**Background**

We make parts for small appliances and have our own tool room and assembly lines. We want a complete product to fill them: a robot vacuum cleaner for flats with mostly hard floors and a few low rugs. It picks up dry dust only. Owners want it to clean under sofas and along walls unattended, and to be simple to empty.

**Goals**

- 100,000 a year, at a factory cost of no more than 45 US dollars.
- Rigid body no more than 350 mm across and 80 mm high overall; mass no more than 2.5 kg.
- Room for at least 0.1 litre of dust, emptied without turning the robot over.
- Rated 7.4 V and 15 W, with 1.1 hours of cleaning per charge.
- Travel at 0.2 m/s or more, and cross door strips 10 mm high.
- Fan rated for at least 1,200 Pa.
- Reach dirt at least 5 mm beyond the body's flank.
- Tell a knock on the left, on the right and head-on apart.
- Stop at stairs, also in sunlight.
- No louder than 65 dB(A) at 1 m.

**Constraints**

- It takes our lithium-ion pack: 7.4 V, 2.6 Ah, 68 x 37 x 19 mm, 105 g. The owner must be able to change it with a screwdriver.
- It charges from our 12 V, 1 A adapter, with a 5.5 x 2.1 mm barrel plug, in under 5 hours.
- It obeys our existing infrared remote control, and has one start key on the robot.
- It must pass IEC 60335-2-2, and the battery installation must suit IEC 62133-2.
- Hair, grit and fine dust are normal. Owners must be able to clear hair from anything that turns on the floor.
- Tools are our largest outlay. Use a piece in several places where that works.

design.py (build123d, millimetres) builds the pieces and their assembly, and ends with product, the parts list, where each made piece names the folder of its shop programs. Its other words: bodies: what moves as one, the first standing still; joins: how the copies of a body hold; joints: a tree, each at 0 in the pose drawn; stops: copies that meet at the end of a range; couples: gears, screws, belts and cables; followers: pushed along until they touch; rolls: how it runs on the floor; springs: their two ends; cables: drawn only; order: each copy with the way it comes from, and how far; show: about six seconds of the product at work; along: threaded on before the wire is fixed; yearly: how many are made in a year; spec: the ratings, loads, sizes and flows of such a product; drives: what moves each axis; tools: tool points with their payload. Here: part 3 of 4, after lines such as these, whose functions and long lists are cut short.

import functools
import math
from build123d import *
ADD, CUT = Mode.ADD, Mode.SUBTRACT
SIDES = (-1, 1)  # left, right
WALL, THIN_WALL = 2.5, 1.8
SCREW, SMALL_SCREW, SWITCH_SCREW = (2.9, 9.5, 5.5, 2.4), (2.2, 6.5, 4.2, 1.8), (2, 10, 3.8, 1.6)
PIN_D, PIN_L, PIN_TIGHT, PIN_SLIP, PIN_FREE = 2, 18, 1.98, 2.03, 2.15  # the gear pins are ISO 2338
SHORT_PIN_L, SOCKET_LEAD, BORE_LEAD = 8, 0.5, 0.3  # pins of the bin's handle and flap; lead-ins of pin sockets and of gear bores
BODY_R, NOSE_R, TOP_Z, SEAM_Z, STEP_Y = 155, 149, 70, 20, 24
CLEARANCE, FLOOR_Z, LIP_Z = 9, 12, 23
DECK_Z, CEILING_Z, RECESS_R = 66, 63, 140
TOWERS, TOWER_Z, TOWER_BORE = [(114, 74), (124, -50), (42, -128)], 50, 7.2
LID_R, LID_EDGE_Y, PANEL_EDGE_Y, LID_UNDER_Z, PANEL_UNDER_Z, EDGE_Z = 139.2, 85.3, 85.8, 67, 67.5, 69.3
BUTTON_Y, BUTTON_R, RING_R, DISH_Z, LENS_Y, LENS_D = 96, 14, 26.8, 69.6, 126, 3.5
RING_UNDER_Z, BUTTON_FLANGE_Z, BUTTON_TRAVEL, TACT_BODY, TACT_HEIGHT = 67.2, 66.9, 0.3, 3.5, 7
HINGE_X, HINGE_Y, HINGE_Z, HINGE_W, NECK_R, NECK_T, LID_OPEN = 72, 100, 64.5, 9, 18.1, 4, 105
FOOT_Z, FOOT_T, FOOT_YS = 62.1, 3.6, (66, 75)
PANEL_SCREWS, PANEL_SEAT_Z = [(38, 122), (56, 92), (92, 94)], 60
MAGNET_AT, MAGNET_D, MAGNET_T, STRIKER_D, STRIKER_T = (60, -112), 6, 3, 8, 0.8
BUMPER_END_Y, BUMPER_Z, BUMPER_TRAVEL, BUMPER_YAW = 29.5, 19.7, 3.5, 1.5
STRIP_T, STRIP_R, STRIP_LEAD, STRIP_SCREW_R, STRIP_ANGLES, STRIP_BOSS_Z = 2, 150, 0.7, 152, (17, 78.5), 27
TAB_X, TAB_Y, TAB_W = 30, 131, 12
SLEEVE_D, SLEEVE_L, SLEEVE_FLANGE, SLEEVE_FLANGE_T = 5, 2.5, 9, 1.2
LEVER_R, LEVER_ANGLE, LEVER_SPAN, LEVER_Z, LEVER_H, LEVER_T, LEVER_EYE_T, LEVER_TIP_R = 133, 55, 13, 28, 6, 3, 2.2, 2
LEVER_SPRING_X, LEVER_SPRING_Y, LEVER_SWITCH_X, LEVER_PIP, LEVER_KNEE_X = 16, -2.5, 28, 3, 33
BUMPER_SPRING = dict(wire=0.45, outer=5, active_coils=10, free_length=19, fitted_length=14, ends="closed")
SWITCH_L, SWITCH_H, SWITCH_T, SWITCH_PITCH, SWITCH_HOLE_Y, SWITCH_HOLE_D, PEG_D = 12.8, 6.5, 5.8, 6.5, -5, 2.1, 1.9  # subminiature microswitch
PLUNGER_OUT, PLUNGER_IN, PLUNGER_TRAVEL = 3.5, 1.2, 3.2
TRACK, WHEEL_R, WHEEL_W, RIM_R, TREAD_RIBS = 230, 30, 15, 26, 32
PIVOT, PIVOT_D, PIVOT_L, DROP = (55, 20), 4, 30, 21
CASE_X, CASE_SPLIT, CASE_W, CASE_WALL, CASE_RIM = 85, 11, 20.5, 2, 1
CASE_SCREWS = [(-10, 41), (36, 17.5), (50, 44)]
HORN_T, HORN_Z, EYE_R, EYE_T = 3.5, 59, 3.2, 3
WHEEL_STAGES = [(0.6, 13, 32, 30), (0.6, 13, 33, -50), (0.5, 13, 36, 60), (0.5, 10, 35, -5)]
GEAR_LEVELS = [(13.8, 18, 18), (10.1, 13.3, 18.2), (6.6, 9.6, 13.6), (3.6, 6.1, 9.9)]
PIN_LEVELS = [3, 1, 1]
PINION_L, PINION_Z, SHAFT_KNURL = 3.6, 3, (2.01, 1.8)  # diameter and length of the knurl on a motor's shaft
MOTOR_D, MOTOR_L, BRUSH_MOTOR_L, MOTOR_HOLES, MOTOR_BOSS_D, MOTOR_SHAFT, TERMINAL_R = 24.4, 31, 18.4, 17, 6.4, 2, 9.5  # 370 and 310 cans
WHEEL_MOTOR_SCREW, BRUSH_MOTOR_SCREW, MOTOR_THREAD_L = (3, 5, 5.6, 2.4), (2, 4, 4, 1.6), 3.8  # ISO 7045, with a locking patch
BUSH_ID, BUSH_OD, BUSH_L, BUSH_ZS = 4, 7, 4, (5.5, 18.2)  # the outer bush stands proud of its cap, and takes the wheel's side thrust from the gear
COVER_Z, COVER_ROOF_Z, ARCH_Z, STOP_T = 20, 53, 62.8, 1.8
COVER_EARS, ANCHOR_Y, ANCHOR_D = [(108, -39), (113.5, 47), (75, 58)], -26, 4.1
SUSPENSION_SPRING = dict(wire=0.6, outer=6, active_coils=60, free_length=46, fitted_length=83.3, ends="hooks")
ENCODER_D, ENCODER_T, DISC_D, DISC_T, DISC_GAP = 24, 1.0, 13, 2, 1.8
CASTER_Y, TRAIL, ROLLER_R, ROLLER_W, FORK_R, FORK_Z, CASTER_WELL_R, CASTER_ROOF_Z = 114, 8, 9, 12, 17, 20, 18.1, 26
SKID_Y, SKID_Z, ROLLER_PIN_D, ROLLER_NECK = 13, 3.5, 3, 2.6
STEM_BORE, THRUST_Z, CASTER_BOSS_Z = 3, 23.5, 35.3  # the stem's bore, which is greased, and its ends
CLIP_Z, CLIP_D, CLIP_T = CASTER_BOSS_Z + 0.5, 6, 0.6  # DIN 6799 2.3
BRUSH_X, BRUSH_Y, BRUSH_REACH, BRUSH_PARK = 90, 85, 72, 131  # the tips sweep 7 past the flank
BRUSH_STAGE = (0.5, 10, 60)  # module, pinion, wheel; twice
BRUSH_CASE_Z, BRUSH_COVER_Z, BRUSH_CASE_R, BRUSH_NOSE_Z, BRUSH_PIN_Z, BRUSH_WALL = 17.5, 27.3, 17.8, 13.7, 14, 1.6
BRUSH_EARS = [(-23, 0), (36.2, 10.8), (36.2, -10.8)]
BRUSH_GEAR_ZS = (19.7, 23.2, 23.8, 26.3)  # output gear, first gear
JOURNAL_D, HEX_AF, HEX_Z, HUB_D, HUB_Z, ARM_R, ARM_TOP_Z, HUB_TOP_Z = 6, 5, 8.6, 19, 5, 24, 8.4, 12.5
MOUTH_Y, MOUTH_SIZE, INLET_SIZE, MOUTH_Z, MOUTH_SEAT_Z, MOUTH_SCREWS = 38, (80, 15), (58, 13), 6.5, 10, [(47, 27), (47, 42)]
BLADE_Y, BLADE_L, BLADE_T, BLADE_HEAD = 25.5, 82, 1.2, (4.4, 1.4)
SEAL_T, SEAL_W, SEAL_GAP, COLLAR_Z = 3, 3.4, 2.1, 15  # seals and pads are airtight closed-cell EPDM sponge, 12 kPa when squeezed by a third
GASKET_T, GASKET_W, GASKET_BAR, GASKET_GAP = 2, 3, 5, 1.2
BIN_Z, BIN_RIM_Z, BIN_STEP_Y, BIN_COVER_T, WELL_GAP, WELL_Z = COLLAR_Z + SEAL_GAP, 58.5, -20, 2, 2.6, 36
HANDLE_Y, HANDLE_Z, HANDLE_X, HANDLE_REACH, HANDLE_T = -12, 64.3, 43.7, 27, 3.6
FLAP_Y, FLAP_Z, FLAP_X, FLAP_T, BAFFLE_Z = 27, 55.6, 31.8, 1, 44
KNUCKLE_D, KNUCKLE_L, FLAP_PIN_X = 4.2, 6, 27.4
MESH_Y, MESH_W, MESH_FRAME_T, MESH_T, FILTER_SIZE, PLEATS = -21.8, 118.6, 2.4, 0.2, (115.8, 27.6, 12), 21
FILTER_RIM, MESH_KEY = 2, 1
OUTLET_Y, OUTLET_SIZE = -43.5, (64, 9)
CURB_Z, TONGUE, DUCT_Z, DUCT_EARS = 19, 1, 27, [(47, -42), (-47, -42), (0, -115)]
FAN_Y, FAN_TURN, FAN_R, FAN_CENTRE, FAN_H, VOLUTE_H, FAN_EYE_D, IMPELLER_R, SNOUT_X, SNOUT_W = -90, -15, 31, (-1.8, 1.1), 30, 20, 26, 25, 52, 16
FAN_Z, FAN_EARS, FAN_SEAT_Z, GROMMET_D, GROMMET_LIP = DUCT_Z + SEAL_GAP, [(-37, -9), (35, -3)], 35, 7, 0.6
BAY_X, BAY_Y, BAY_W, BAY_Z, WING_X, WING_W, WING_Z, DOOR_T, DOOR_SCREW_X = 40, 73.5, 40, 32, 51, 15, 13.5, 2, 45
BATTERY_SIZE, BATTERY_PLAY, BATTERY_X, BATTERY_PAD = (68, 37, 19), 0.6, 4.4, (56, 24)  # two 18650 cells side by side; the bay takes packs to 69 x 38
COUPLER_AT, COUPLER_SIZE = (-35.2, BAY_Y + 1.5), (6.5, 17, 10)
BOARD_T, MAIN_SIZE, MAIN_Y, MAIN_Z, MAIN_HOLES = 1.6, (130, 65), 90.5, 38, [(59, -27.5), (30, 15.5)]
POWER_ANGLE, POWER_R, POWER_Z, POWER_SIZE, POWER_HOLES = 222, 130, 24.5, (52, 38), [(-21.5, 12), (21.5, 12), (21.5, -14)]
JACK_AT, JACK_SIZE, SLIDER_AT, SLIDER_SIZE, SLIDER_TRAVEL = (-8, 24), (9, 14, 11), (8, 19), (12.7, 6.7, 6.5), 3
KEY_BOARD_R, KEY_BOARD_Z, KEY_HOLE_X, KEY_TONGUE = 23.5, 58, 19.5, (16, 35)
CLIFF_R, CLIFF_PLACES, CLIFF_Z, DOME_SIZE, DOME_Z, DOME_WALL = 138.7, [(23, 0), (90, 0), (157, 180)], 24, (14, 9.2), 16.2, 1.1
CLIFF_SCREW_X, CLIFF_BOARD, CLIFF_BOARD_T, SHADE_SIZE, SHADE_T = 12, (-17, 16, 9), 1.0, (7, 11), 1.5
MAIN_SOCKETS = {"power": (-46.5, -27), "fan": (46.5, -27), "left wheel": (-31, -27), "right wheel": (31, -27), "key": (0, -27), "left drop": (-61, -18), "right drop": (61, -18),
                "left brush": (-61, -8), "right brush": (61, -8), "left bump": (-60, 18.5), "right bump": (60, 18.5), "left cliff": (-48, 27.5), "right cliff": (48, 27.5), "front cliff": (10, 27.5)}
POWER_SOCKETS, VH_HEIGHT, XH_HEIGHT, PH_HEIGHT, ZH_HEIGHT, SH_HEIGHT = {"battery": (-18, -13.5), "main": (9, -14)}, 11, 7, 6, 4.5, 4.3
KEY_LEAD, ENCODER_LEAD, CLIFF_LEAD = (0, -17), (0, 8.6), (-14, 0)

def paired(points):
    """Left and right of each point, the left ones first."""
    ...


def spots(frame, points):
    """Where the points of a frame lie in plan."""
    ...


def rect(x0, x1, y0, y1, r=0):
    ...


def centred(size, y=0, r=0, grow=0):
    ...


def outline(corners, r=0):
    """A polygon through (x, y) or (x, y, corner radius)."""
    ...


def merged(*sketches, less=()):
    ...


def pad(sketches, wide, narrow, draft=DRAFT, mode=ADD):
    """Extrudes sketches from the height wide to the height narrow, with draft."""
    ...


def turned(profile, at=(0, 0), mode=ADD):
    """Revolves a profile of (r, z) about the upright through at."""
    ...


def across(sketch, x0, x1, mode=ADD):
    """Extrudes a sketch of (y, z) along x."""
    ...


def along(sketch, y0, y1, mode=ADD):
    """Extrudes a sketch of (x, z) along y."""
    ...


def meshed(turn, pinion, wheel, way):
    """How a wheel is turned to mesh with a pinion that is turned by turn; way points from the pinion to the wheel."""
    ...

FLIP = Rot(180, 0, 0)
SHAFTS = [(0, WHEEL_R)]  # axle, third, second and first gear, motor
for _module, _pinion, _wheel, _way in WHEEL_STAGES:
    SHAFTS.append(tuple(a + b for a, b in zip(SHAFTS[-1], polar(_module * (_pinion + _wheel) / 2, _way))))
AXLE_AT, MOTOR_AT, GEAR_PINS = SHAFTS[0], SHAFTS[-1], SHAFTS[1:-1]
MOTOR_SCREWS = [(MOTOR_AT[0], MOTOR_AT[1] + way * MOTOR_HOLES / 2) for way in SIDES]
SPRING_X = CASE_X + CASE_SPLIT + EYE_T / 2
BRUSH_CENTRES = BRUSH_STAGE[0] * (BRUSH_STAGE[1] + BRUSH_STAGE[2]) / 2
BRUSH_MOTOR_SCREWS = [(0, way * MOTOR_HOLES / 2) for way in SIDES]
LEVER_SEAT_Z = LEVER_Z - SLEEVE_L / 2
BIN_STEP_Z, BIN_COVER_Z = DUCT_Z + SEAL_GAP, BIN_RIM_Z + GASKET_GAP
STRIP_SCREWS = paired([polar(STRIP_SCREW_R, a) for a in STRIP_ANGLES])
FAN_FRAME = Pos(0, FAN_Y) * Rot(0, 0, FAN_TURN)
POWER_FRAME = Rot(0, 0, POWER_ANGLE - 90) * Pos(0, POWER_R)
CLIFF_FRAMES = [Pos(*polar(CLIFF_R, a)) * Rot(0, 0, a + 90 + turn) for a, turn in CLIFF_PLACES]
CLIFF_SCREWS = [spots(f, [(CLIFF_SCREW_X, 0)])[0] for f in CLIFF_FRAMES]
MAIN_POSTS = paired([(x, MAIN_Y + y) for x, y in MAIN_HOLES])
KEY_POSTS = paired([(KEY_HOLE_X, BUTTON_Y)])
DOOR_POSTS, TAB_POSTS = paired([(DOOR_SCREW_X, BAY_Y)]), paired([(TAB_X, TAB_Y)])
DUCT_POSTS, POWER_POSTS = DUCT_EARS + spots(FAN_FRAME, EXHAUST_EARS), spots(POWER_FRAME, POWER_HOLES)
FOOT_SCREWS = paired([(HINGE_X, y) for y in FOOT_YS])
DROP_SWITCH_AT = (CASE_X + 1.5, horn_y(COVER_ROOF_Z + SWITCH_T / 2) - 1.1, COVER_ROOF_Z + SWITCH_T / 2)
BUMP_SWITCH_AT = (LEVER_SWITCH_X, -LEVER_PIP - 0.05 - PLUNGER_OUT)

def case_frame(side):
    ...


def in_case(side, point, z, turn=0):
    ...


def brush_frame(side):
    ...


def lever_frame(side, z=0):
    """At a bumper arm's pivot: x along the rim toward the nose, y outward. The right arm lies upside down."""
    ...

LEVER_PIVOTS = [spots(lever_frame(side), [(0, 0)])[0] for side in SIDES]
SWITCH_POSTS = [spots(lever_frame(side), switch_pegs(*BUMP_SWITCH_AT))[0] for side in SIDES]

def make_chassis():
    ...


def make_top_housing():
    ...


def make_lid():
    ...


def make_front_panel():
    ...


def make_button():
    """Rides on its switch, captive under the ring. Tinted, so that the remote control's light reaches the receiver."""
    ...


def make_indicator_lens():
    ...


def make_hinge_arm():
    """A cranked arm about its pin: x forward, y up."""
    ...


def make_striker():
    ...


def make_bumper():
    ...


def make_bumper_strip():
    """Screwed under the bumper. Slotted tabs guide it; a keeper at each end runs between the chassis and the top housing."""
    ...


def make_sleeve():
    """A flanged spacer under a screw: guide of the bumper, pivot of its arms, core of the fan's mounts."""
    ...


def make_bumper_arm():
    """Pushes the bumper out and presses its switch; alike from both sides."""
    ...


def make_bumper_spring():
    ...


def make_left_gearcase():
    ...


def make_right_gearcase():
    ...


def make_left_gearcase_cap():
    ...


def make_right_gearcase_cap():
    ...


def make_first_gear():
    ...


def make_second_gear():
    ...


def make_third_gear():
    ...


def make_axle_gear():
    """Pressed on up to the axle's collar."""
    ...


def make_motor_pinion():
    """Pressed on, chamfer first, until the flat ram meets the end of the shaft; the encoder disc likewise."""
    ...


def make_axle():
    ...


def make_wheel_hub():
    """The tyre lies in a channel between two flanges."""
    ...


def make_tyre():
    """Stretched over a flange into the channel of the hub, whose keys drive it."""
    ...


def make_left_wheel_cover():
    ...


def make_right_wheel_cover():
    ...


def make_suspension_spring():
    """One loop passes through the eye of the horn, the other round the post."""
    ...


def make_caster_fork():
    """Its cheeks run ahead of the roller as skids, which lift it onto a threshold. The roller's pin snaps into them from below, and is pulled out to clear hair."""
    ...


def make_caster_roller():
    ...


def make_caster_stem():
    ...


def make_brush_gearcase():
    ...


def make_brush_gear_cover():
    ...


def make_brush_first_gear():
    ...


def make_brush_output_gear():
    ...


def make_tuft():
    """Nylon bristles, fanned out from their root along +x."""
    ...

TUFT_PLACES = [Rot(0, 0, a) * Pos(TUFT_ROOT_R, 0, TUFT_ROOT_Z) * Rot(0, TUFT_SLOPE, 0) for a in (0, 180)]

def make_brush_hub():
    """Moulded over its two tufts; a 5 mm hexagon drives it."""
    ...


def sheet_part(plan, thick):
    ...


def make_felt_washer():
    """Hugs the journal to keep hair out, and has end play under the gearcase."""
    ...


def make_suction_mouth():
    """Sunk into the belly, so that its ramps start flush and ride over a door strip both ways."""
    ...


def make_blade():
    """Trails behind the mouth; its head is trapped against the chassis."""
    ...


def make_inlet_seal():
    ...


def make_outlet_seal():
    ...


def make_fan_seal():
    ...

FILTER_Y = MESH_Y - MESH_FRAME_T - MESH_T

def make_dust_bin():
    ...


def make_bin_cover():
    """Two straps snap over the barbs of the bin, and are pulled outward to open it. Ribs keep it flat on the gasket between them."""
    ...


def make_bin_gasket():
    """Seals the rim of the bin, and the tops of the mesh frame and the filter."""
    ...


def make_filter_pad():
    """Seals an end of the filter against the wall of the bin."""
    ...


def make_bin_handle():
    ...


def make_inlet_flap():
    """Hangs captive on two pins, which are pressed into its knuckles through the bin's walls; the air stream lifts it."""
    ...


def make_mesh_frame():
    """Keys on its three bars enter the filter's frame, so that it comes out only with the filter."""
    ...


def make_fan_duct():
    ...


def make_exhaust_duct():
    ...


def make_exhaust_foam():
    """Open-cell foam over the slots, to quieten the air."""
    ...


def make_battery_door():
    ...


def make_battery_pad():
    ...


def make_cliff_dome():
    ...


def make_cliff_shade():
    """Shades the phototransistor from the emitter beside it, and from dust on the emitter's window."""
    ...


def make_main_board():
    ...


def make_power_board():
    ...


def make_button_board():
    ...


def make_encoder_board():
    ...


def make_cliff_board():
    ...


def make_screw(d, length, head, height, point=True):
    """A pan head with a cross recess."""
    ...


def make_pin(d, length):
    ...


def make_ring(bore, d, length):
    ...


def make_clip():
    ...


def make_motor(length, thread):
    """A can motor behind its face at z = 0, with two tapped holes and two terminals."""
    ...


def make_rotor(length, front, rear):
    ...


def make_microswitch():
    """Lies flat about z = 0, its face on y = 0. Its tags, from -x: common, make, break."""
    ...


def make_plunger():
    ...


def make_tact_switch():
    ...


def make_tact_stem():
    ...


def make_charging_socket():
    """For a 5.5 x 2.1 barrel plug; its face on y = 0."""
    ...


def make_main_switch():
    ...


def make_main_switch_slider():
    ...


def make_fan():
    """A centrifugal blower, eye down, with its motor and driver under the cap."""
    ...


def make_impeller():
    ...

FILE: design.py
def make_fan_mount():
    """A rubber grommet, which comes fitted in an ear of the fan."""
    half = [(SLEEVE_D / 2, 0), (SLEEVE_FLANGE / 2, 0), (SLEEVE_FLANGE / 2, GROMMET_LIP), (GROMMET_D / 2, GROMMET_LIP)]
    with BuildPart() as p:
        turned(half + [(r, SLEEVE_L - z) for r, z in reversed(half)])
    return p.part


def make_filter():
    """Pleated medium in its frame; the air passes along z."""
    width, height, depth = FILTER_SIZE
    step = (width - 3) / (2 * PLEATS)
    folds = [(1.5 - width / 2 + k * step, MESH_KEY + 0.3 + (depth - MESH_KEY - 1.9) * (k % 2)) for k in range(2 * PLEATS + 1)]
    with BuildPart() as p:
        pad(merged(centred((width, height)), less=[centred((width, height), 0, 0, -FILTER_RIM)]), 0, depth, 0)
        along(outline(folds + [(x, z + 1.2) for x, z in reversed(folds)]), 1 - height / 2, height / 2 - 1)
    return p.part


def coupler_plug(grow=0):
    width, length, height = COUPLER_SIZE
    with BuildPart() as p:
        along(centred((width, height), height / 2, 0, grow - 0.9), -1.5, length / 2)
    return p.part


def make_battery_socket():
    width, length, height = COUPLER_SIZE
    with BuildPart() as p:
        pad(rect(-width / 2, width / 2, -length / 2, length / 2 - 3), 0, height, 0)
        add(coupler_plug(0.05), mode=CUT)
    return p.part


def make_battery_plug():
    return coupler_plug()


def make_battery():
    with BuildPart() as p:
        across(rect(-BATTERY_SIZE[1] / 2, BATTERY_SIZE[1] / 2, 0, BATTERY_SIZE[2], 8), -BATTERY_SIZE[0] / 2, BATTERY_SIZE[0] / 2)
    return p.part


# ---------------------------------------------------------------- assembly

def at_all(points, z, turn=Pos()):
    return [Pos(*p, z) * turn for p in points]


WHEEL_TURNS = [0]  # of the motor pinion, the three gears and the axle gear
for _module, _pinion, _wheel, _way in reversed(WHEEL_STAGES):
    WHEEL_TURNS.append(meshed(WHEEL_TURNS[-1], _pinion, _wheel, _way + 180))
BRUSH_FIRST_TURN = meshed(0, *BRUSH_STAGE[1:], 0)
BRUSH_OUTPUT_TURN = meshed(BRUSH_FIRST_TURN, *BRUSH_STAGE[1:], 180)
BRUSH_MOTOR_Z = BRUSH_COVER_Z + THIN_WALL
BRUSH_TURNS = [round((side * (BRUSH_PARK - 90) + 90 - (90 + side * 90) - BRUSH_OUTPUT_TURN) / 6) * 6 + BRUSH_OUTPUT_TURN for side in SIDES]
ENCODER_FRAMES = [in_case(side, MOTOR_AT, -MOTOR_L) * Rot(0, 180, 0) * Rot(0, 0, 180 * (side < 0)) for side in SIDES]
DROP_SWITCHES = [Pos(side * DROP_SWITCH_AT[0], *DROP_SWITCH_AT[1:]) * Rot(0, 180 * (side < 0), 0) for side in SIDES]  # the left one lies upside down, so that both have their common tag inboard
BUMP_SWITCHES = [lever_frame(side, LEVER_Z) * Pos(*BUMP_SWITCH_AT) for side in SIDES]
SLEEVE_H = SLEEVE_L + SLEEVE_FLANGE_T
SPRING_FRONT_Y = PIVOT[0] - 0.05
POWER_TOP = POWER_FRAME * Pos(0, 0, POWER_Z + BOARD_T)
TACT_AT = Pos(0, BUTTON_Y, KEY_BOARD_Z + BOARD_T)
SHELF_MID_Z = BIN_STEP_Z + THIN_WALL + FILTER_SIZE[1] / 2
ALONG_X, REARWARD = Rot(0, 90, 0), Rot(90, 0, 0)

if __name__ == "__main__":
    screw, small_screw = make_screw(*SCREW), make_screw(*SMALL_SCREW)
    pin, sleeve, bush, pinion = make_pin(PIN_D, PIN_L), make_sleeve(), make_ring(BUSH_ID, BUSH_OD, BUSH_L), make_motor_pinion()
    microswitch, plunger, tuft, short_pin = make_microswitch(), make_plunger(), make_tuft(), make_pin(PIN_D, SHORT_PIN_L)
    brush_hubs = [brush_frame(side) * Rot(0, 0, turn) for side, turn in zip(SIDES, BRUSH_TURNS)]

    def copies(part, places):
        return [place * part for place in places]

    def in_cases(part, point, z, turn=0):
        return copies(part, [in_case(side, point, z, turn) for side in SIDES])

    def in_brushes(part, place=Pos()):
        return copies(part, [brush_frame(side) * place for side in SIDES])

    assembly = Compound(children=[
        make_chassis(),  # Chassis-1
        make_top_housing(),  # Top housing-1
        *copies(screw, at_all(paired(TOWERS), TOWER_Z - WALL, FLIP)),  # Housing screw
        make_lid(),  # Lid-1
        *copies(make_hinge_arm(), [Plane.YZ.offset(side * HINGE_X).location * Pos(HINGE_Y, HINGE_Z) for side in SIDES]),  # Hinge arm
        *copies(pin, [Pos(side * HINGE_X - PIN_L / 2, HINGE_Y, HINGE_Z) * ALONG_X for side in SIDES]),  # Hinge pin
        *copies(screw, at_all(FOOT_SCREWS, FOOT_Z - FOOT_T, FLIP)),  # Hinge screw
        *copies(make_ring(0, MAGNET_D, MAGNET_T), at_all(paired([MAGNET_AT]), DECK_Z - MAGNET_T)),  # Lid magnet
        *copies(make_striker(), at_all(paired([MAGNET_AT]), LID_UNDER_Z - STRIKER_T)),  # Striker
        make_front_panel(),  # Front panel-1
        *copies(screw, at_all(paired(PANEL_SCREWS), PANEL_SEAT_Z - WALL, FLIP)),  # Panel screw
        Pos(0, BUTTON_Y) * make_button(),  # Button-1
        Pos(0, LENS_Y) * make_indicator_lens(),  # Indicator lens-1
        Pos(0, BUTTON_Y, KEY_BOARD_Z) * make_button_board(),  # Button board-1
        TACT_AT * make_tact_switch(),  # Tact switch-1
        TACT_AT * make_tact_stem(),  # Tact switch stem-1
        *copies(small_screw, at_all(KEY_POSTS, KEY_BOARD_Z, FLIP)),  # Button board screw
        make_bumper(),  # Bumper-1
        make_bumper_strip(),  # Bumper strip-1
        *copies(small_screw, at_all(STRIP_SCREWS, BUMPER_Z - STRIP_T, FLIP)),  # Strip screw
        *copies(sleeve, at_all(TAB_POSTS, SEAM_Z, FLIP) + at_all(LEVER_PIVOTS, LEVER_SEAT_Z) + at_all(spots(FAN_FRAME, FAN_EARS), FAN_SEAT_Z)),  # Sleeve
        *copies(screw, at_all(TAB_POSTS, SEAM_Z - SLEEVE_H, FLIP) + at_all(LEVER_PIVOTS, LEVER_SEAT_Z + SLEEVE_H)),  # Sleeve screw
        *copies(make_bumper_arm(), [lever_frame(side, LEVER_Z) for side in SIDES]),  # Bumper arm
        *copies(make_bumper_spring(), [lever_frame(side, LEVER_Z) * Pos(LEVER_SPRING_X, LEVER_SPRING_Y) * REARWARD for side in SIDES]),  # Bumper spring
        *copies(microswitch, BUMP_SWITCHES + DROP_SWITCHES),  # Microswitch
        *copies(plunger, BUMP_SWITCHES + DROP_SWITCHES),  # Microswitch plunger
        *copies(make_screw(*SWITCH_SCREW), at_all(SWITCH_POSTS, LEVER_Z + SWITCH_T / 2)),  # Switch screw
        case_frame(-1) * make_left_gearcase(),  # Left gearcase-1
        case_frame(1) * make_right_gearcase(),  # Right gearcase-1
        case_frame(-1) * make_left_gearcase_cap(),  # Left gearcase cap-1
        case_frame(1) * make_right_gearcase_cap(),  # Right gearcase cap-1
        *copies(small_screw, [in_case(side, at, CASE_SPLIT + 1.6) for side in SIDES for at in CASE_SCREWS]),  # Gearcase screw
        *in_cases(make_motor(MOTOR_L, WHEEL_MOTOR_SCREW[0]), MOTOR_AT, 0),  # Wheel motor
        *in_cases(make_rotor(MOTOR_L, PINION_Z + PINION_L, ENCODER_T + DISC_GAP + DISC_T), MOTOR_AT, 0),  # Wheel motor rotor
        *copies(make_screw(*WHEEL_MOTOR_SCREW, point=False), [in_case(side, at, THIN_WALL) for side in SIDES for at in MOTOR_SCREWS]),  # Wheel motor screw
        *copies(make_screw(*BRUSH_MOTOR_SCREW, point=False), [brush_frame(side) * Pos(*at, BRUSH_COVER_Z) * FLIP for side in SIDES for at in BRUSH_MOTOR_SCREWS]),  # Brush motor screw
        *[in_case(side, MOTOR_AT, PINION_Z + PINION_L) * FLIP * pinion for side in SIDES] + in_brushes(pinion, Pos(0, 0, BRUSH_COVER_Z - 0.1 - PINION_L)),  # Motor pinion
        *copies(make_encoder_board(), ENCODER_FRAMES),  # Encoder board
        *copies(make_ring(MOTOR_SHAFT - 0.04, DISC_D, DISC_T), [f * Pos(0, 0, ENCODER_T + DISC_GAP) for f in ENCODER_FRAMES]),  # Encoder disc
        *in_cases(make_first_gear(), SHAFTS[3], GEAR_LEVELS[3][0], WHEEL_TURNS[1]),  # First gear
        *in_cases(make_second_gear(), SHAFTS[2], GEAR_LEVELS[2][0], WHEEL_TURNS[2]),  # Second gear
        *in_cases(make_third_gear(), SHAFTS[1], GEAR_LEVELS[1][0], WHEEL_TURNS[3]),  # Third gear
        *in_cases(make_axle_gear(), AXLE_AT, GEAR_LEVELS[0][0], WHEEL_TURNS[4]),  # Axle gear
        *copies(pin, [in_case(side, at, z) for side in SIDES for at, z in zip(GEAR_PINS, PIN_LEVELS)] + [brush_frame(side) * Pos(BRUSH_CENTRES, 0, BRUSH_PIN_Z) for side in SIDES]),  # Gear pin
        *copies(bush, [in_case(side, AXLE_AT, z) for side in SIDES for z in BUSH_ZS]),  # Axle bush
        *in_cases(make_axle(), AXLE_AT, 0),  # Axle
        *in_cases(make_wheel_hub(), AXLE_AT, (TRACK - WHEEL_W) / 2 - CASE_X),  # Wheel hub
        *in_cases(make_tyre(), AXLE_AT, (TRACK - WHEEL_W) / 2 - CASE_X),  # Tyre
        *in_cases(make_pin(PIVOT_D, PIVOT_L), PIVOT, (CASE_W - PIVOT_L) / 2),  # Pivot pin
        make_left_wheel_cover(),  # Left wheel cover-1
        make_right_wheel_cover(),  # Right wheel cover-1
        *copies(screw, at_all(paired(COVER_EARS), COVER_Z + 2)),  # Wheel cover screw
        *copies(make_suspension_spring(), at_all(paired([(SPRING_X, SPRING_FRONT_Y)]), HORN_Z, REARWARD)),  # Suspension spring

        Pos(0, CASTER_Y) * make_caster_fork(),  # Caster fork-1
        Pos(0, CASTER_Y) * make_caster_stem(),  # Caster stem-1
        Pos(0, CASTER_Y, CLIP_Z) * make_clip(),  # Caster clip-1
        Pos(0, CASTER_Y - TRAIL, ROLLER_R) * ALONG_X * make_caster_roller(),  # Caster roller-1
        Pos(-PIN_L / 2, CASTER_Y - TRAIL, ROLLER_R) * ALONG_X * make_pin(ROLLER_PIN_D, PIN_L),  # Roller pin-1
        *in_brushes(make_brush_gearcase()),  # Brush gearcase
        *in_brushes(make_brush_gear_cover()),  # Brush gear cover
        *copies(screw, [brush_frame(side) * Pos(*at, BRUSH_MOTOR_Z) for side in SIDES for at in BRUSH_EARS]),  # Brush drive screw
        *in_brushes(make_motor(BRUSH_MOTOR_L, BRUSH_MOTOR_SCREW[0]), Pos(0, 0, BRUSH_MOTOR_Z) * FLIP),  # Brush motor
        *in_brushes(make_rotor(BRUSH_MOTOR_L, THIN_WALL + 0.1 + PINION_L, 0.5), Pos(0, 0, BRUSH_MOTOR_Z) * FLIP),  # Brush motor rotor
        *in_brushes(make_brush_first_gear(), Pos(BRUSH_CENTRES, 0, BRUSH_GEAR_ZS[3]) * Rot(0, 0, BRUSH_FIRST_TURN) * FLIP),  # Brush first gear
        *copies(make_brush_output_gear(), brush_hubs),  # Brush output gear
        *in_brushes(make_felt_washer(), Pos(0, 0, HUB_TOP_Z)),  # Felt washer
        *copies(make_brush_hub(), brush_hubs),  # Brush hub
        *copies(tuft, [hub * place for hub in brush_hubs for place in TUFT_PLACES]),  # Bristle tuft
        *in_brushes(small_screw, Pos(0, 0, HEX_Z - 1.3) * FLIP),  # Brush screw
        make_suction_mouth(),  # Suction mouth-1
        Pos(0, BLADE_Y) * make_blade(),  # Blade-1
        *copies(small_screw, at_all(paired(MOUTH_SCREWS), MOUTH_Z + 1.9, FLIP)),  # Mouth screw
        Pos(0, MOUTH_Y, COLLAR_Z) * make_inlet_seal(),  # Inlet seal-1
        make_dust_bin(),  # Dust bin-1
        make_bin_cover(),  # Bin cover-1
        Pos(0, 0, BIN_COVER_Z - GASKET_T) * make_bin_gasket(),  # Bin gasket-1
        Pos(0, HANDLE_Y, HANDLE_Z) * make_bin_handle(),  # Bin handle-1
        *copies(short_pin, [Pos(side * (HANDLE_X + 3.3), HANDLE_Y, HANDLE_Z) * Rot(0, -side * 90, 0) for side in SIDES]),  # Handle pin
        Pos(0, FLAP_Y, FLAP_Z) * REARWARD * make_inlet_flap(),  # Inlet flap-1
        *copies(short_pin, [Pos(side * FLAP_PIN_X, FLAP_Y, FLAP_Z) * Rot(0, side * 90, 0) for side in SIDES]),  # Flap pin
        Pos(0, MESH_Y - MESH_T, SHELF_MID_Z) * REARWARD * make_mesh_frame(),  # Mesh frame-1
        Pos(0, MESH_Y, SHELF_MID_Z) * REARWARD * sheet_part(centred((MESH_W, FILTER_SIZE[1]), 0, 0, -0.5), MESH_T),  # Filter mesh-1
        Pos(0, FILTER_Y, SHELF_MID_Z) * REARWARD * make_filter(),  # Pleated filter-1
        *copies(make_filter_pad(), [Pos(side * FILTER_SIZE[0] / 2, FILTER_Y - FILTER_SIZE[2] / 2, SHELF_MID_Z) * Rot(0, side * 90, 0) for side in SIDES]),  # Filter pad
        Pos(0, OUTLET_Y, DUCT_Z) * make_outlet_seal(),  # Outlet seal-1
        make_fan_duct(),  # Fan duct-1
        FAN_FRAME * make_exhaust_duct(),  # Exhaust duct-1
        *copies(screw, at_all(DUCT_POSTS, CURB_Z + 2)),  # Duct screw
        FAN_FRAME * Pos(0, 0, FLOOR_Z) * make_exhaust_foam(),  # Exhaust foam-1
        Pos(0, FAN_Y, DUCT_Z) * make_fan_seal(),  # Fan seal-1
        FAN_FRAME * Pos(0, 0, FAN_Z) * make_fan(),  # Fan-1
        FAN_FRAME * Pos(0, 0, FAN_Z) * make_impeller(),  # Fan impeller-1
        *copies(make_fan_mount(), at_all(spots(FAN_FRAME, FAN_EARS), FAN_SEAT_Z)),  # Fan mount
        *copies(screw, at_all(spots(FAN_FRAME, FAN_EARS), FAN_SEAT_Z + SLEEVE_H)),  # Fan screw
        Pos(BATTERY_X, BAY_Y, CLEARANCE + DOOR_T) * make_battery(),  # Battery-1
        Pos(*COUPLER_AT, CLEARANCE + DOOR_T) * make_battery_socket(),  # Battery socket-1
        Pos(*COUPLER_AT, CLEARANCE + DOOR_T) * make_battery_plug(),  # Battery plug-1
        Pos(BATTERY_X, BAY_Y, BAY_Z - SEAL_T) * make_battery_pad(),  # Battery pad-1
        Pos(0, BAY_Y) * make_battery_door(),  # Battery door-1
        *copies(screw, at_all(DOOR_POSTS, WING_Z - 2, FLIP)),  # Door screw
        Pos(0, MAIN_Y, MAIN_Z) * make_main_board(),  # Main board-1
        POWER_FRAME * Pos(0, 0, POWER_Z) * make_power_board(),  # Power board-1
        *copies(screw, at_all(MAIN_POSTS, MAIN_Z + BOARD_T) + at_all(POWER_POSTS, POWER_Z + BOARD_T)),  # Board screw
        POWER_TOP * Pos(*JACK_AT) * make_charging_socket(),  # Charging socket-1
        POWER_TOP * Pos(*SLIDER_AT) * make_main_switch(),  # Main switch-1
        POWER_TOP * Pos(SLIDER_AT[0] - SLIDER_TRAVEL / 2, SLIDER_AT[1]) * make_main_switch_slider(),  # Main switch slider-1
        *copies(make_cliff_dome(), CLIFF_FRAMES),  # Cliff dome
        *copies(make_cliff_shade(), [f * Plane.YZ.offset(-SHADE_T / 2).location * Pos(0, CLIFF_Z + DOME_WALL - SHADE_SIZE[1] / 2) for f in CLIFF_FRAMES]),  # Cliff shade
        *copies(make_cliff_board(), [f * Pos(0, 0, CLIFF_Z + DOME_WALL + CLIFF_BOARD_T) * FLIP for f in CLIFF_FRAMES]),  # Cliff board
        *copies(small_screw, at_all(CLIFF_SCREWS, CLIFF_Z + DOME_WALL + CLIFF_BOARD_T)),  # Cliff screw
    ])


# ---------------------------------------------------------------- product

X, Y, Z, DOWN = [1, 0, 0], [0, 1, 0], [0, 0, 1], [0, 0, -1]
GREY, BLACK, WHITE, CLEAR_FINISH = "#4e5150 plastic", "#262728 plastic", "#e9e7de plastic", "clear"


def point(frame, *p):
    return [round(v, 3) for v in (frame * Pos(*p)).position]


def heading(frame, *v):
    return [round(b - a, 4) for a, b in zip(frame.position, (frame * Pos(*v)).position)]


def named(piece, *numbers):
    return [f"{piece}-{n}" for n in numbers]


def share(piece, k, each):
    """The copies of a piece that belong to the left (k = 1) or right (k = 2) side."""
    return named(piece, *range((k - 1) * each + 1, k * each + 1))


def made(name, material, finish, **more):
    return {name: {"folder": name.lower().replace(" ", "_"), "material": material, "finish": finish, **more}}


def bought(names, what, finish=None, grams=None, **more):
    return {n: {"bought": what, **({"finish": finish} if finish else {}), **({"grams": grams} if grams else {}), **more} for n in ([names] if isinstance(names, str) else names)}


def put(names, way=Z, travel=70, **more):
    return {"put": [names] if isinstance(names, str) else names, "from": way, "travel": travel, **more}


def first(*names):
    return {"put": list(names)}


def hinge(name, on, moves, at, axis, **more):
    return {"name": name, "type": "hinge", "on": on, "moves": moves, "at": list(at), "axis": axis, **more}


def slide(name, on, moves, at, axis, travel, **more):
    return {"name": name, "type": "slide", "on": on, "moves": moves, "at": list(at), "axis": axis, "range": [0, travel], **more}


def motor_threads(d, pitch):
    return [{"male": False, "d": d, "pitch": pitch, "from": [0, way * MOTOR_HOLES / 2, 0], "to": [0, way * MOTOR_HOLES / 2, -MOTOR_THREAD_L]} for way in SIDES]


WHEEL_MOTOR = "370 brushed DC motor 7.4 V 2.5 W, 5300 rpm, 2 mN m, knurled shaft, rear shaft for the encoder"
BRUSH_MOTOR = "310 brushed DC motor 7.4 V 1 W, 5400 rpm, 0.8 mN m, knurled shaft, clockwise at the shaft with plus on its marked terminal"
BLOWER = "brushless fan motor with centrifugal blower, 7.4 V 8 W, 15000 rpm, 1500 Pa, with driver, Hall sensor, ball bearings and rubber mounts"
MICROSWITCH, TACT, SLIDER = "lever microswitch 12.8 x 6.5 x 5.8, 0.3 N, 30 V 1 A", "tactile switch 6 x 6 x 7, sprung, 1.6 N", "slide switch 12.7 x 6.7 x 6.5, 30 V 3 A, with detent"
COUPLER = "wire-to-wire connector, 3 ways, 3 mm pitch, keyed and latching, 5 A"

pieces = {
    **made("Chassis", "PC-ABS V0", "#3b3d3d plastic"), **made("Top housing", "PC-ABS", GREY), **made("Lid", "PC-ABS", "#3f7fe2 paint"),
    **made("Front panel", "PC-ABS", "#646663 plastic"), **made("Button", "PC", "#1b1f24 plastic"), **made("Indicator lens", "PC", CLEAR_FINISH),
    **made("Hinge arm", "acetal (POM)", BLACK), **made("Striker", "galvanised steel DX51D", "zinc steel"),
    **made("Bumper", "PC-ABS", "#565a5a plastic"), **made("Bumper strip", "PC-ABS", "#3b3d3d plastic"), **made("Sleeve", "acetal (POM)", WHITE),
    **made("Bumper arm", "PA6", WHITE), **made("Bumper spring", "stainless steel 304", "stainless steel"),
    **{n: v for hand in ("Left", "Right") for part in ("gearcase", "gearcase cap", "wheel cover") for n, v in made(f"{hand} {part}", "ABS", BLACK).items()},
    **made("Motor pinion", "brass C360", "brass"), **made("First gear", "acetal (POM)", WHITE), **made("Second gear", "PA6", WHITE),
    **made("Third gear", "acetal (POM)", WHITE), **made("Axle gear", "PA6", WHITE), **made("Axle", "stainless steel 304", "stainless steel"),
    **made("Wheel hub", "ABS", "#8b8e8e plastic"), **made("Tyre", "rubber NR", "black rubber"), **made("Suspension spring", "spring steel", "blackened steel"),
    **made("Caster fork", "acetal (POM)", BLACK), **made("Caster roller", "PA6", WHITE), **made("Caster stem", "stainless steel 304", "stainless steel"),
    **made("Brush gearcase", "PBT-GF30", BLACK), **made("Brush gear cover", "ABS", BLACK), **made("Brush first gear", "PA6", WHITE),
    **made("Brush output gear", "acetal (POM)", WHITE), **made("Brush hub", "PP", BLACK), **made("Felt washer", "felt", "grey felt"),
    **made("Suction mouth", "ABS", BLACK), **made("Blade", "TPE", "grey rubber"),
    **{n: v for part in ("Inlet seal", "Outlet seal", "Fan seal", "Bin gasket", "Filter pad", "Battery pad", "Cliff shade") for n, v in made(part, "foam", "black foam").items()},  # closed-cell EPDM
    **made("Exhaust foam", "foam", "grey foam"),  # open-cell polyurethane
    **made("Dust bin", "PC", CLEAR_FINISH), **made("Bin cover", "PC", CLEAR_FINISH), **made("Bin handle", "ABS", "#8b8e8e plastic"),
    **made("Inlet flap", "PP", "#8b8e8e plastic"), **made("Mesh frame", "ABS", WHITE), **made("Fan duct", "ABS", BLACK), **made("Exhaust duct", "ABS", BLACK),
    **made("Battery door", "PC-ABS V0", "#3b3d3d plastic"), **made("Cliff dome", "PC", CLEAR_FINISH),
    **{n: v for part in ("Main", "Power", "Button", "Encoder", "Cliff") for n, v in made(f"{part} board", "FR4", "green plastic").items()},
    **bought([f"{use} screw" for use in ("Housing", "Hinge", "Panel", "Sleeve", "Wheel cover", "Brush drive", "Duct", "Fan", "Door", "Board")], "TAPPING 2.9x9.5"),
    **bought([f"{use} screw" for use in ("Button board", "Strip", "Gearcase", "Brush", "Mouth", "Cliff")], "TAPPING 2.2x6.5"),
    **bought("Switch screw", "TAPPING 2x10"), **bought("Wheel motor screw", "ISO7045 M3x5"), **bought("Brush motor screw", "ISO7045 M2x4"),
    **bought("Gear pin", "ISO2338 2x18"), **bought("Hinge pin", "pin 2 x 18, knurled in the middle", "steel", 0.4, material="steel"),
    **bought(["Handle pin", "Flap pin"], "pin 2 x 8, knurled at one end", "steel", 0.2, material="steel"),
    **bought("Pivot pin", "pin 4 x 30, knurled at one end", "steel", 2.9, material="steel"), **bought("Roller pin", "ISO2338 3x18"),
    **bought("Caster clip", "DIN6799 2.3"), **bought("Lid magnet", "MAGNET 6x3"),
    **bought("Axle bush", "oil-filled sintered bronze bush 4 x 7 x 4", "bronze", 0.7, material="sintered bronze"),
    **bought("Wheel motor", WHEEL_MOTOR, "zinc steel", 37, threads=motor_threads(WHEEL_MOTOR_SCREW[0], 0.5)), **bought("Wheel motor rotor", WHEEL_MOTOR, "steel", 18),
    **bought("Brush motor", BRUSH_MOTOR, "zinc steel", 19, threads=motor_threads(BRUSH_MOTOR_SCREW[0], 0.4)), **bought("Brush motor rotor", BRUSH_MOTOR, "steel", 9),
    **bought("Encoder disc", "encoder magnet disc 13 x 2, rubber-bonded, three pole pairs", BLACK, 1, material="ferrite"),
    **bought("Fan", BLOWER, BLACK, 82), **bought("Fan impeller", BLOWER, "#8b8e8e plastic", 28),
    **bought("Fan mount", BLOWER, "black rubber", 0.1, material="rubber"),
    **bought("Microswitch", MICROSWITCH, BLACK, 0.5), **bought("Microswitch plunger", MICROSWITCH, "red plastic", 0.02),
    **bought("Tact switch", TACT, "steel", 0.2), **bought("Tact switch stem", TACT, BLACK, 0.1),
    **bought("Main switch", SLIDER, "steel", 1.5), **bought("Main switch slider", SLIDER, BLACK, 0.2),
    **bought("Charging socket", "DC barrel socket 5.5 x 2.1 for boards, 12 V 3 A", BLACK, 1.5),
    **bought("Battery", "Li-ion battery pack 7.4 V 2.6 Ah, 2 x 18650, with protection board and thermistor", "#3d7fd0 plastic", 105),
    **bought("Battery socket", COUPLER, WHITE, 0.7), **bought("Battery plug", COUPLER, WHITE, 0.5),
    **bought("Bristle tuft", "nylon bristle tuft 55", BLACK, 0.2, material="PA6", flexible=True),
    **bought("Filter mesh", "nylon filter mesh, 100 micron", "white fabric", 0.3, material="fabric"),
    **bought("Pleated filter", "pleated HEPA filter 116 x 28 x 12", "white fabric", 11, material="PET"),
}

bodies = {
    "frame": ["Chassis-1"],
    "lid": ["Lid-1", *named("Hinge arm", 1, 2), *named("Hinge pin", 1, 2), *named("Hinge screw", 1, 2, 3, 4), *named("Striker", 1, 2)],
    "button": ["Button-1", "Tact switch stem-1"],
    "bumper": ["Bumper-1", "Bumper strip-1", *named("Strip screw", 1, 2, 3, 4)],
    "caster": ["Caster fork-1", "Caster stem-1", "Caster clip-1", "Roller pin-1"],
    "roller": ["Caster roller-1"],
    "impeller": ["Fan impeller-1"],
    "bin": ["Dust bin-1", "Bin cover-1", "Bin gasket-1", "Mesh frame-1", "Filter mesh-1", "Pleated filter-1", *named("Filter pad", 1, 2)],
    "handle": ["Bin handle-1", *named("Handle pin", 1, 2)],
    "flap": ["Inlet flap-1", *named("Flap pin", 1, 2)],
    "slider": ["Main switch slider-1"],
}
joints = [
    hinge("lid", "frame", "lid", (0, HINGE_Y, HINGE_Z), [-1, 0, 0], range=[0, LID_OPEN], holds_by="hand"),  # two magnets hold it shut, and its weight holds it open
    slide("button", "frame", "button", (0, BUTTON_Y, TOP_Z), DOWN, BUTTON_TRAVEL, holds_by=["Tact switch-1", "Tact switch stem-1"]),
    {"name": "bumper", "type": "turn-slide", "on": "frame", "moves": "bumper", "at": [0, TAB_Y, BUMPER_Z], "axis": [0, -1, 0], "about": Z,
     "range": {"slide": [0, BUMPER_TRAVEL], "turn": [-BUMPER_YAW, BUMPER_YAW]}, "after": {"bumper.slide": 0.8}},  # it floats on two slots; a side knock swings it about the far one until its end meets the top housing
    hinge("caster swivel", "frame", "caster", (0, CASTER_Y, THRUST_Z), Z),
    hinge("caster roller", "caster", "roller", (0, CASTER_Y - TRAIL, ROLLER_R), [-1, 0, 0]),
    hinge("fan", "frame", "impeller", (0, FAN_Y, FAN_Z + VOLUTE_H), DOWN),
    slide("bin", "frame", "bin", (0, 0, BIN_Z), Z, 55, comes_out=True, lifts_off=True, after={"lid": LID_OPEN}),  # the shut lid presses it onto its seals
    hinge("bin handle", "bin", "handle", (0, HANDLE_Y, HANDLE_Z), [-1, 0, 0], range=[0, 180], after={"lid": LID_OPEN}),
    hinge("inlet flap", "bin", "flap", (0, FLAP_Y, FLAP_Z), [-1, 0, 0], range=[0, 60], holds_by="load"),
    slide("main switch", "frame", "slider", point(POWER_TOP, *SLIDER_AT, 3), heading(POWER_TOP, 1, 0, 0), SLIDER_TRAVEL, holds_by=["Main switch-1", "Main switch slider-1"]),
]
stops = [{"joint": joint, "at": at, "between": pair} for joint, at, *pair in (
    ("lid", 0, "Lid-1", "Top housing-1"), ("lid", LID_OPEN, "Hinge arm-1", "Front panel-1"),
    ("button", BUTTON_TRAVEL, "Tact switch stem-1", "Tact switch-1"),
    ("bumper.slide", 0, "Bumper strip-1", "Sleeve-1"), ("bumper.slide", BUMPER_TRAVEL, "Bumper-1", "Top housing-1"),
    ("bin", 0, "Dust bin-1", "Chassis-1"), ("bin handle", 0, "Bin handle-1", "Bin cover-1"), ("bin handle", 180, "Bin handle-1", "Bin cover-1"),
    ("inlet flap", 0, "Inlet flap-1", "Dust bin-1"),
    ("main switch", 0, "Main switch slider-1", "Main switch-1"), ("main switch", SLIDER_TRAVEL, "Main switch slider-1", "Main switch-1"))]
joins = [
    ["Indicator lens-1", "Front panel-1", "glue"], ["Button-1", "Tact switch stem-1", "rests"], ["Tact switch-1", "Button board-1", "solder"],
    ["Charging socket-1", "Power board-1", "solder"], ["Main switch-1", "Power board-1", "solder"],
    ["Caster stem-1", "Caster fork-1", "press"], ["Roller pin-1", "Caster fork-1", "snap"],
    ["Inlet seal-1", "Chassis-1", "glue"], ["Outlet seal-1", "Fan duct-1", "glue"], ["Fan seal-1", "Fan duct-1", "glue"],
    ["Exhaust foam-1", "Chassis-1", "glue"],  # glued round its rim only
    ["Filter mesh-1", "Mesh frame-1", "glue"], *[[p, "Pleated filter-1", "glue"] for p in named("Filter pad", 1, 2)], ["Bin gasket-1", "Bin cover-1", "glue"], ["Bin cover-1", "Dust bin-1", "snap"],
    ["Battery pad-1", "Chassis-1", "glue"], ["Battery socket-1", "Battery door-1", "rests"], *[[f"Cliff shade-{k}", f"Cliff dome-{k}", "glue"] for k in (1, 2, 3)],
]
drives = [{"joint": "fan", "by": ["Fan-1", "Fan impeller-1"], "rated": 0.004, "peak": 0.008, "speed": 90000}]
couples, followers, springs, module_steps = [], [], [], []

for k, side, hand in ((1, -1, "left"), (2, 1, "right")):
    case, cap, cover = (f"{hand.title()} {part}-1" for part in ("gearcase", "gearcase cap", "wheel cover"))
    out, inward = [side, 0, 0], [-side, 0, 0]
    train = [f"Axle gear-{k}", f"Third gear-{k}", f"Second gear-{k}", f"First gear-{k}", f"Motor pinion-{k}"]
    shafts = [f"{hand} {name}" for name in ("wheel", "third gear", "second gear", "first gear", "wheel rotor")]
    brush_train = [f"Brush output gear-{k}", f"Brush first gear-{k}", f"Motor pinion-{k + 2}"]
    brush_shafts = [f"{hand} {name}" for name in ("brush", "brush gear", "brush rotor")]
    arm, lever, bump, drop = f"{hand} wheel arm", f"{hand} bumper arm", f"{hand} bump switch", f"{hand} drop switch"
    bushes, gear_pins, tufts = share("Axle bush", k, 2), share("Gear pin", k, 3), share("Bristle tuft", k, 2)
    bodies |= {
        arm: [case, cap, f"Wheel motor-{k}", f"Encoder board-{k}", f"Pivot pin-{k}", *bushes, *gear_pins, *share("Gearcase screw", k, 3), *share("Wheel motor screw", k, 2)],
        shafts[0]: [train[0], f"Axle-{k}", f"Wheel hub-{k}", f"Tyre-{k}"], **{s: [g] for s, g in zip(shafts[1:4], train[1:4])},
        shafts[4]: [train[4], f"Wheel motor rotor-{k}", f"Encoder disc-{k}"],
        brush_shafts[0]: [brush_train[0], f"Brush hub-{k}", f"Brush screw-{k}", f"Felt washer-{k}", *tufts],  # the felt washer may turn or stand
        brush_shafts[1]: [brush_train[1]], brush_shafts[2]: [brush_train[2], f"Brush motor rotor-{k}"],
        lever: [f"Bumper arm-{k}"], bump: [f"Microswitch plunger-{k}"], drop: [f"Microswitch plunger-{k + 2}"],
    }
    joints += [
        hinge(f"{hand} suspension", "frame", arm, (side * SPRING_X, *PIVOT), X, range=[0, DROP], lifted=True),
        *[hinge(s, arm, s, (side * SPRING_X, *at), [-1, 0, 0]) for s, at in zip(shafts, SHAFTS)],
        *[hinge(s, "frame", s, point(brush_frame(side), x, 0, BRUSH_GEAR_ZS[1]), [0, 0, side]) for s, x in zip(brush_shafts, (0, BRUSH_CENTRES, 0))],
        hinge(lever, "frame", lever, (*LEVER_PIVOTS[k - 1], LEVER_Z), [0, 0, side], range=[-1.2, 6.5]),
        slide(bump, "frame", bump, point(BUMP_SWITCHES[k - 1], 0, 0, 0), heading(BUMP_SWITCHES[k - 1], 0, -1, 0), PLUNGER_TRAVEL),
        slide(drop, "frame", drop, point(DROP_SWITCHES[k - 1], 0, 0, 0), [0, -1, 0], PLUNGER_TRAVEL),
    ]
    stops += [{"joint": f"{hand} suspension", "at": at, "between": [case, cover]} for at in (0, DROP)]
    couples += [{"follows": shafts[n + 1], "drive": shafts[n], "ratio": -wheel / pinion, "between": [train[n + 1], train[n]]} for n, (_, pinion, wheel, _) in enumerate(WHEEL_STAGES)]
    couples += [{"follows": brush_shafts[n + 1], "drive": brush_shafts[n], "ratio": -BRUSH_STAGE[2] / BRUSH_STAGE[1], "between": [brush_train[n + 1], brush_train[n]]} for n in (0, 1)]
    followers += [{"joint": lever, "between": [f"Bumper arm-{k}", "Bumper-1"], "toward": -1},
                  {"joint": bump, "between": [f"Microswitch plunger-{k}", f"Bumper arm-{k}"], "toward": -1},
                  {"joint": drop, "between": [f"Microswitch plunger-{k + 2}", case], "toward": -1}]
    springs += [{"copy": f"Suspension spring-{k}", "from": [arm, [side * SPRING_X, SPRING_FRONT_Y, HORN_Z]], "to": ["frame", [side * SPRING_X, SPRING_FRONT_Y - SUSPENSION_SPRING["fitted_length"], HORN_Z]]},
                {"copy": f"Bumper spring-{k}", "from": [lever, point(lever_frame(side, LEVER_Z), LEVER_SPRING_X, LEVER_SPRING_Y, 0)],
                 "to": ["frame", point(lever_frame(side, LEVER_Z), LEVER_SPRING_X, LEVER_SPRING_Y - BUMPER_SPRING["fitted_length"], 0)]}]
    drives += [{"joint": shafts[0], "by": [f"Wheel motor-{k}", f"Wheel motor rotor-{k}"], "rated": 0.08, "peak": 0.25, "speed": 525},
               {"joint": brush_shafts[0], "by": [f"Brush motor-{k}", f"Brush motor rotor-{k}"], "rated": 0.02, "peak": 0.06, "speed": 900}]
    joins += [[a, b, "press"] for a, b in (
        (bushes[0], case), (bushes[1], cap), (f"Pivot pin-{k}", case), (train[0], f"Axle-{k}"), (f"Wheel hub-{k}", f"Axle-{k}"), (f"Tyre-{k}", f"Wheel hub-{k}"),
        (train[4], f"Wheel motor rotor-{k}"), (f"Encoder disc-{k}", f"Wheel motor rotor-{k}"), (brush_train[2], f"Brush motor rotor-{k}"),
        (f"Hinge pin-{k}", f"Hinge arm-{k}"), (f"Handle pin-{k}", "Bin handle-1"), (f"Flap pin-{k}", "Inlet flap-1"))]  # the tyre is stretched on; knurls are drawn at their mean size
    joins += [[f"Encoder board-{k}", f"Wheel motor-{k}", "solder"], [f"Lid magnet-{k}", "Top housing-1", "glue"], [f"Striker-{k}", "Lid-1", "glue"], *[[f"Brush hub-{k}", t, "overmould"] for t in tufts]]
    module_steps += [
        {"group": f"{hand} axle", "steps": [first(f"Axle-{k}"), put(train[0], out, 25)]},
        {"group": f"{hand} cap", "steps": [first(cap), put(bushes[1], inward, 20)]},
        {"group": f"{hand} wheel unit", "steps": [first(f"Wheel hub-{k}"), put(f"Tyre-{k}", out, 20)]},
        {"group": f"{hand} drive", "steps": [
            first(case), put([bushes[0], *gear_pins], out, 25), put([f"Wheel motor-{k}", f"Wheel motor rotor-{k}"], inward, 15), put(share("Wheel motor screw", k, 2), out, 20),
            *[put(g, out, 25) for g in train[:0:-1]], put(f"@{hand} axle", out, 25), put(f"@{hand} cap", out, 30), put(share("Gearcase screw", k, 3), out, 25),
            put(f"Pivot pin-{k}", inward, 35), put(f"@{hand} wheel unit", out, 20), put(f"Encoder board-{k}", inward, 10), put(f"Encoder disc-{k}", inward, 10)]},
        put(f"@{hand} drive"), put(cover), put(share("Wheel cover screw", k, 3)), put([f"Microswitch-{k + 2}", f"Microswitch plunger-{k + 2}"], Z, 15),
        {"put": [f"Suspension spring-{k}"], "in_place": "threaded"},  # hooked through the eye, then stretched over its post
        {"group": f"{hand} brush motor", "steps": [first(f"Brush gear cover-{k}"), put([f"Brush motor-{k}", f"Brush motor rotor-{k}"], Z, 10), put(share("Brush motor screw", k, 2), DOWN, 10), put(brush_train[2], DOWN, 10)]},
        {"group": f"{hand} brush drive", "steps": [first(f"Brush gearcase-{k}"), put(f"Gear pin-{k + 6}", Z, 20), put(brush_train[0], Z, 25), put(brush_train[1], Z, 20), put(f"@{hand} brush motor", Z, 20)]},
        put(f"@{hand} brush drive"), put(share("Brush drive screw", k, 3)),
        put([f"Microswitch-{k}", f"Microswitch plunger-{k}"]), put(f"Switch screw-{k}"), put(f"Bumper arm-{k}"), put(f"Sleeve-{k + 2}"), put(f"Sleeve screw-{k + 2}"), put(f"Bumper spring-{k}"),
    ]

order = [
    first("Chassis-1"),
    put(named("Cliff dome", 1, 2, 3)), put(named("Cliff shade", 1, 2, 3)), put(named("Cliff board", 1, 2, 3)), put(named("Cliff screw", 1, 2, 3)),
    {"group": "roller unit", "steps": [first("Caster roller-1"), put("Roller pin-1", X, 25)]},
    {"group": "caster unit", "steps": [first("Caster fork-1"), put("Caster stem-1", DOWN, 35), put("@roller unit", DOWN, 20)]},
    put("@caster unit", DOWN, 30), put("Caster clip-1", Y, 10),
    {"group": "mouth", "steps": [first("Suction mouth-1"), put("Blade-1", Z, 12)]},
    put("@mouth", DOWN, 10), put(named("Mouth screw", 1, 2, 3, 4), DOWN, 15), put("Inlet seal-1"),
    *module_steps,
    put("Exhaust foam-1"), put("Fan duct-1"), put(named("Duct screw", 1, 2, 3)), put(["Outlet seal-1", "Fan seal-1"]),
    put(["Fan-1", "Fan impeller-1", *named("Fan mount", 1, 2)]), put(named("Sleeve", 5, 6)), put(named("Fan screw", 1, 2)), put("Exhaust duct-1"), put(named("Duct screw", 4, 5)),
    {"group": "power unit", "steps": [first("Power board-1"), put("Charging socket-1", Z, 10), put(["Main switch-1", "Main switch slider-1"], Z, 10)]},
    put("@power unit"), put("Main board-1"), put(named("Board screw", *range(1, 8))),
    {"group": "screen", "steps": [first("Mesh frame-1"), put("Filter mesh-1", Y, 10)]},
    {"group": "filter", "steps": [first("Pleated filter-1"), put("Filter pad-1", [-1, 0, 0], 10), put("Filter pad-2", X, 10), put("@screen", Y, 10)]},
    {"group": "bin top", "steps": [first("Bin cover-1"), put("Bin gasket-1", DOWN, 20), put("Bin handle-1", Z, 10), put("Handle pin-1", [-1, 0, 0], 25), put("Handle pin-2", X, 25)]},
    {"group": "bin unit", "steps": [first("Dust bin-1"), put("Inlet flap-1", Z, 20), put("Flap pin-1", [-1, 0, 0], 12), put("Flap pin-2", X, 12), put("@filter", Z, 35), put("@bin top", Z, 20)]},
    put("@bin unit"),
    *[{"group": f"hinge {k}", "steps": [first(f"Hinge arm-{k}"), put(f"Hinge pin-{k}", X, 20)]} for k in (1, 2)],
    {"group": "lid unit", "steps": [first("Lid-1"), put(named("Striker", 1, 2), DOWN, 10), put("@hinge 1", DOWN, 15), put("@hinge 2", DOWN, 15), put(named("Hinge screw", 1, 2, 3, 4), DOWN, 25)]},
    {"group": "key", "steps": [first("Button board-1"), put(["Tact switch-1", "Tact switch stem-1"], Z, 10), put("Button-1", Z, 10)]},
    {"group": "panel unit", "steps": [first("Front panel-1"), put("Indicator lens-1", DOWN, 15), put("@key", DOWN, 15), put(named("Button board screw", 1, 2), DOWN, 15)]},
    {"group": "top", "steps": [first("Top housing-1"), put(named("Lid magnet", 1, 2), Z, 10), put("@lid unit", Z, 30), put("@panel unit", Z, 20), put(named("Panel screw", *range(1, 7)), DOWN, 50)]},
    put("@top"), put(named("Housing screw", *range(1, 7)), DOWN, 60),
    {"group": "bumper unit", "steps": [first("Bumper-1"), put("Bumper strip-1", DOWN, 20), put(named("Strip screw", 1, 2, 3, 4), DOWN, 25)]},
    put("@bumper unit", Y, 130), put(named("Sleeve", 1, 2), DOWN, 20), put(named("Sleeve screw", 1, 2), DOWN, 30),
    put("Battery pad-1", DOWN, 35), put(["Battery socket-1", "Battery plug-1"], DOWN, 25), put("Battery-1", DOWN, 35), put("Battery door-1", DOWN, 15), put(named("Door screw", 1, 2), DOWN, 25),
    put(named("Felt washer", 1, 2), DOWN, 15),
    *[step for k in (1, 2) for step in ({"group": f"side brush {k}", "steps": [first(*share("Bristle tuft", k, 2)), put(f"Brush hub-{k}", Z, 15)]}, put(f"@side brush {k}", DOWN, 15))],
    put(named("Brush screw", 1, 2), DOWN, 15),
]

def loom(d, colours, corners, body="frame"):
    """Wires of diameter d, bundled, through corners; bends have over three diameters. The first end is on body."""
    colours, corners = colours.split(), [Vector(*c) for c in corners]
    spread = d / 2 / math.sin(math.pi / len(colours)) if len(colours) > 1 else 0
    ways = [(b - a).normalized() for a, b in zip(corners, corners[1:])]
    aside = Plane((0, 0, 0), z_dir=ways[0]).x_dir * spread
    through = [(corners[0], ways[0], aside)]
    for corner, before, after in zip(corners[1:], ways, ways[1:]):
        angle = before.get_angle(after)
        reach = (3.2 * d + spread) * math.tan(math.radians(angle) / 2)
        through.append((corner - before * reach, before, aside))
        aside = aside.rotate(Axis((0, 0, 0), before.cross(after)), angle)
        through.append((corner + after * reach, after, aside))
    through.append((corners[-1], ways[-1], aside))
    apart = [t for k, t in enumerate(through) if k in (0, len(through) - 1) or min((t[0] - through[k - 1][0]).length, (t[0] - through[-1][0]).length) > 1.5]
    return [{"d": d, "finish": f"{colour} rubber", "through": [
        ["frame" if k else body, [round(v, 2) for v in at + aside.rotate(Axis((0, 0, 0), way), 360 * n / len(colours))], [round(v, 3) for v in way]]
        for k, (at, way, aside) in enumerate(apart)]} for n, colour in enumerate(colours)]


def into_main(socket, z, height=PH_HEIGHT, pin=0):
    x, y = MAIN_SOCKETS[socket]
    return [(x, MAIN_Y + y + pin, z), (x, MAIN_Y + y + pin, MAIN_Z + BOARD_T + height)]


def from_power(socket, z, height):
    x, y, top = point(POWER_TOP, *POWER_SOCKETS[socket], height)
    return [(x, y, top), (x, y, z)]


def from_cliff(k, z):
    x, y, top = point(CLIFF_FRAMES[k], *CLIFF_LEAD, CLIFF_Z + DOME_WALL + CLIFF_BOARD_T)
    return [(x, y, top), (x, y, z)]


def on_side(side, *corners):
    return [(side * x, y, z) for x, y, z in corners]


# Rails
#   12 V, 1 A: mains adapter > charging socket > 2 A fuse > charger on the power board, which bears 20 V and gives the pack 8.4 V, 1 A. This model has no dock
#   7.4 V, 2 A (4 A with all motors stalled): pack with its protection > 5 A plug in the bay > battery lead > 5 A fuse > MOSFET that the main switch works > power lead,
#     on paired contacts > main board; the switch cuts every drive
#   3.3 V, 0.06 A (0.2 A in pulses): regulator on the main board > controller, gyroscope and button board, and by a switch of the controller > encoders and cliff sensors
#   Asleep, with sensors, bridges and fan switched off, the robot draws 0.5 mA
# Loads and sensors; each kind has a socket on the main board that takes no other kind's plug
#   wheel motors, 0.25 A running, 0.35 A rated: one bridge each of the DRV8848, which limits them to 0.8 A, by the wheel leads, which also carry the encoders' Hall signals
#   brush motors, 0.15 A (0.6 A stalled): a low-side MOSFET and shunt each, by the brush leads, with red on pin 1, the supply. Both motors have their marked terminal
#     inboard; red goes to it on the right, and to the other one on the left, so that the brushes turn against each other and both sweep inward
#   fan, 1.1 A: a high-side MOSFET and its own driver, with speed and tacho lines, by the fan lead
#   cliff sensors: analogue inputs, read with the emitters pulsed on and off to take out daylight, by the cliff leads
#   bump and drop switches: controller inputs, from their common and make tags; button, indicator and remote receiver: the key lead
# Ties bundle the looms, and a bead of glue relieves each soldered lead; neither is drawn
KEY_END = (KEY_LEAD[0], BUTTON_Y + KEY_LEAD[1])
COUPLER_X, COUPLER_Z, TAIL_Z = COUPLER_AT[0], CLEARANCE + DOOR_T + COUPLER_SIZE[2] / 2, 26
POWER_WIRE, MOTOR_WIRE, SIGNAL_WIRE = 1.3, 1, 0.8  # 22 AWG thin-walled, 26 and 28 AWG
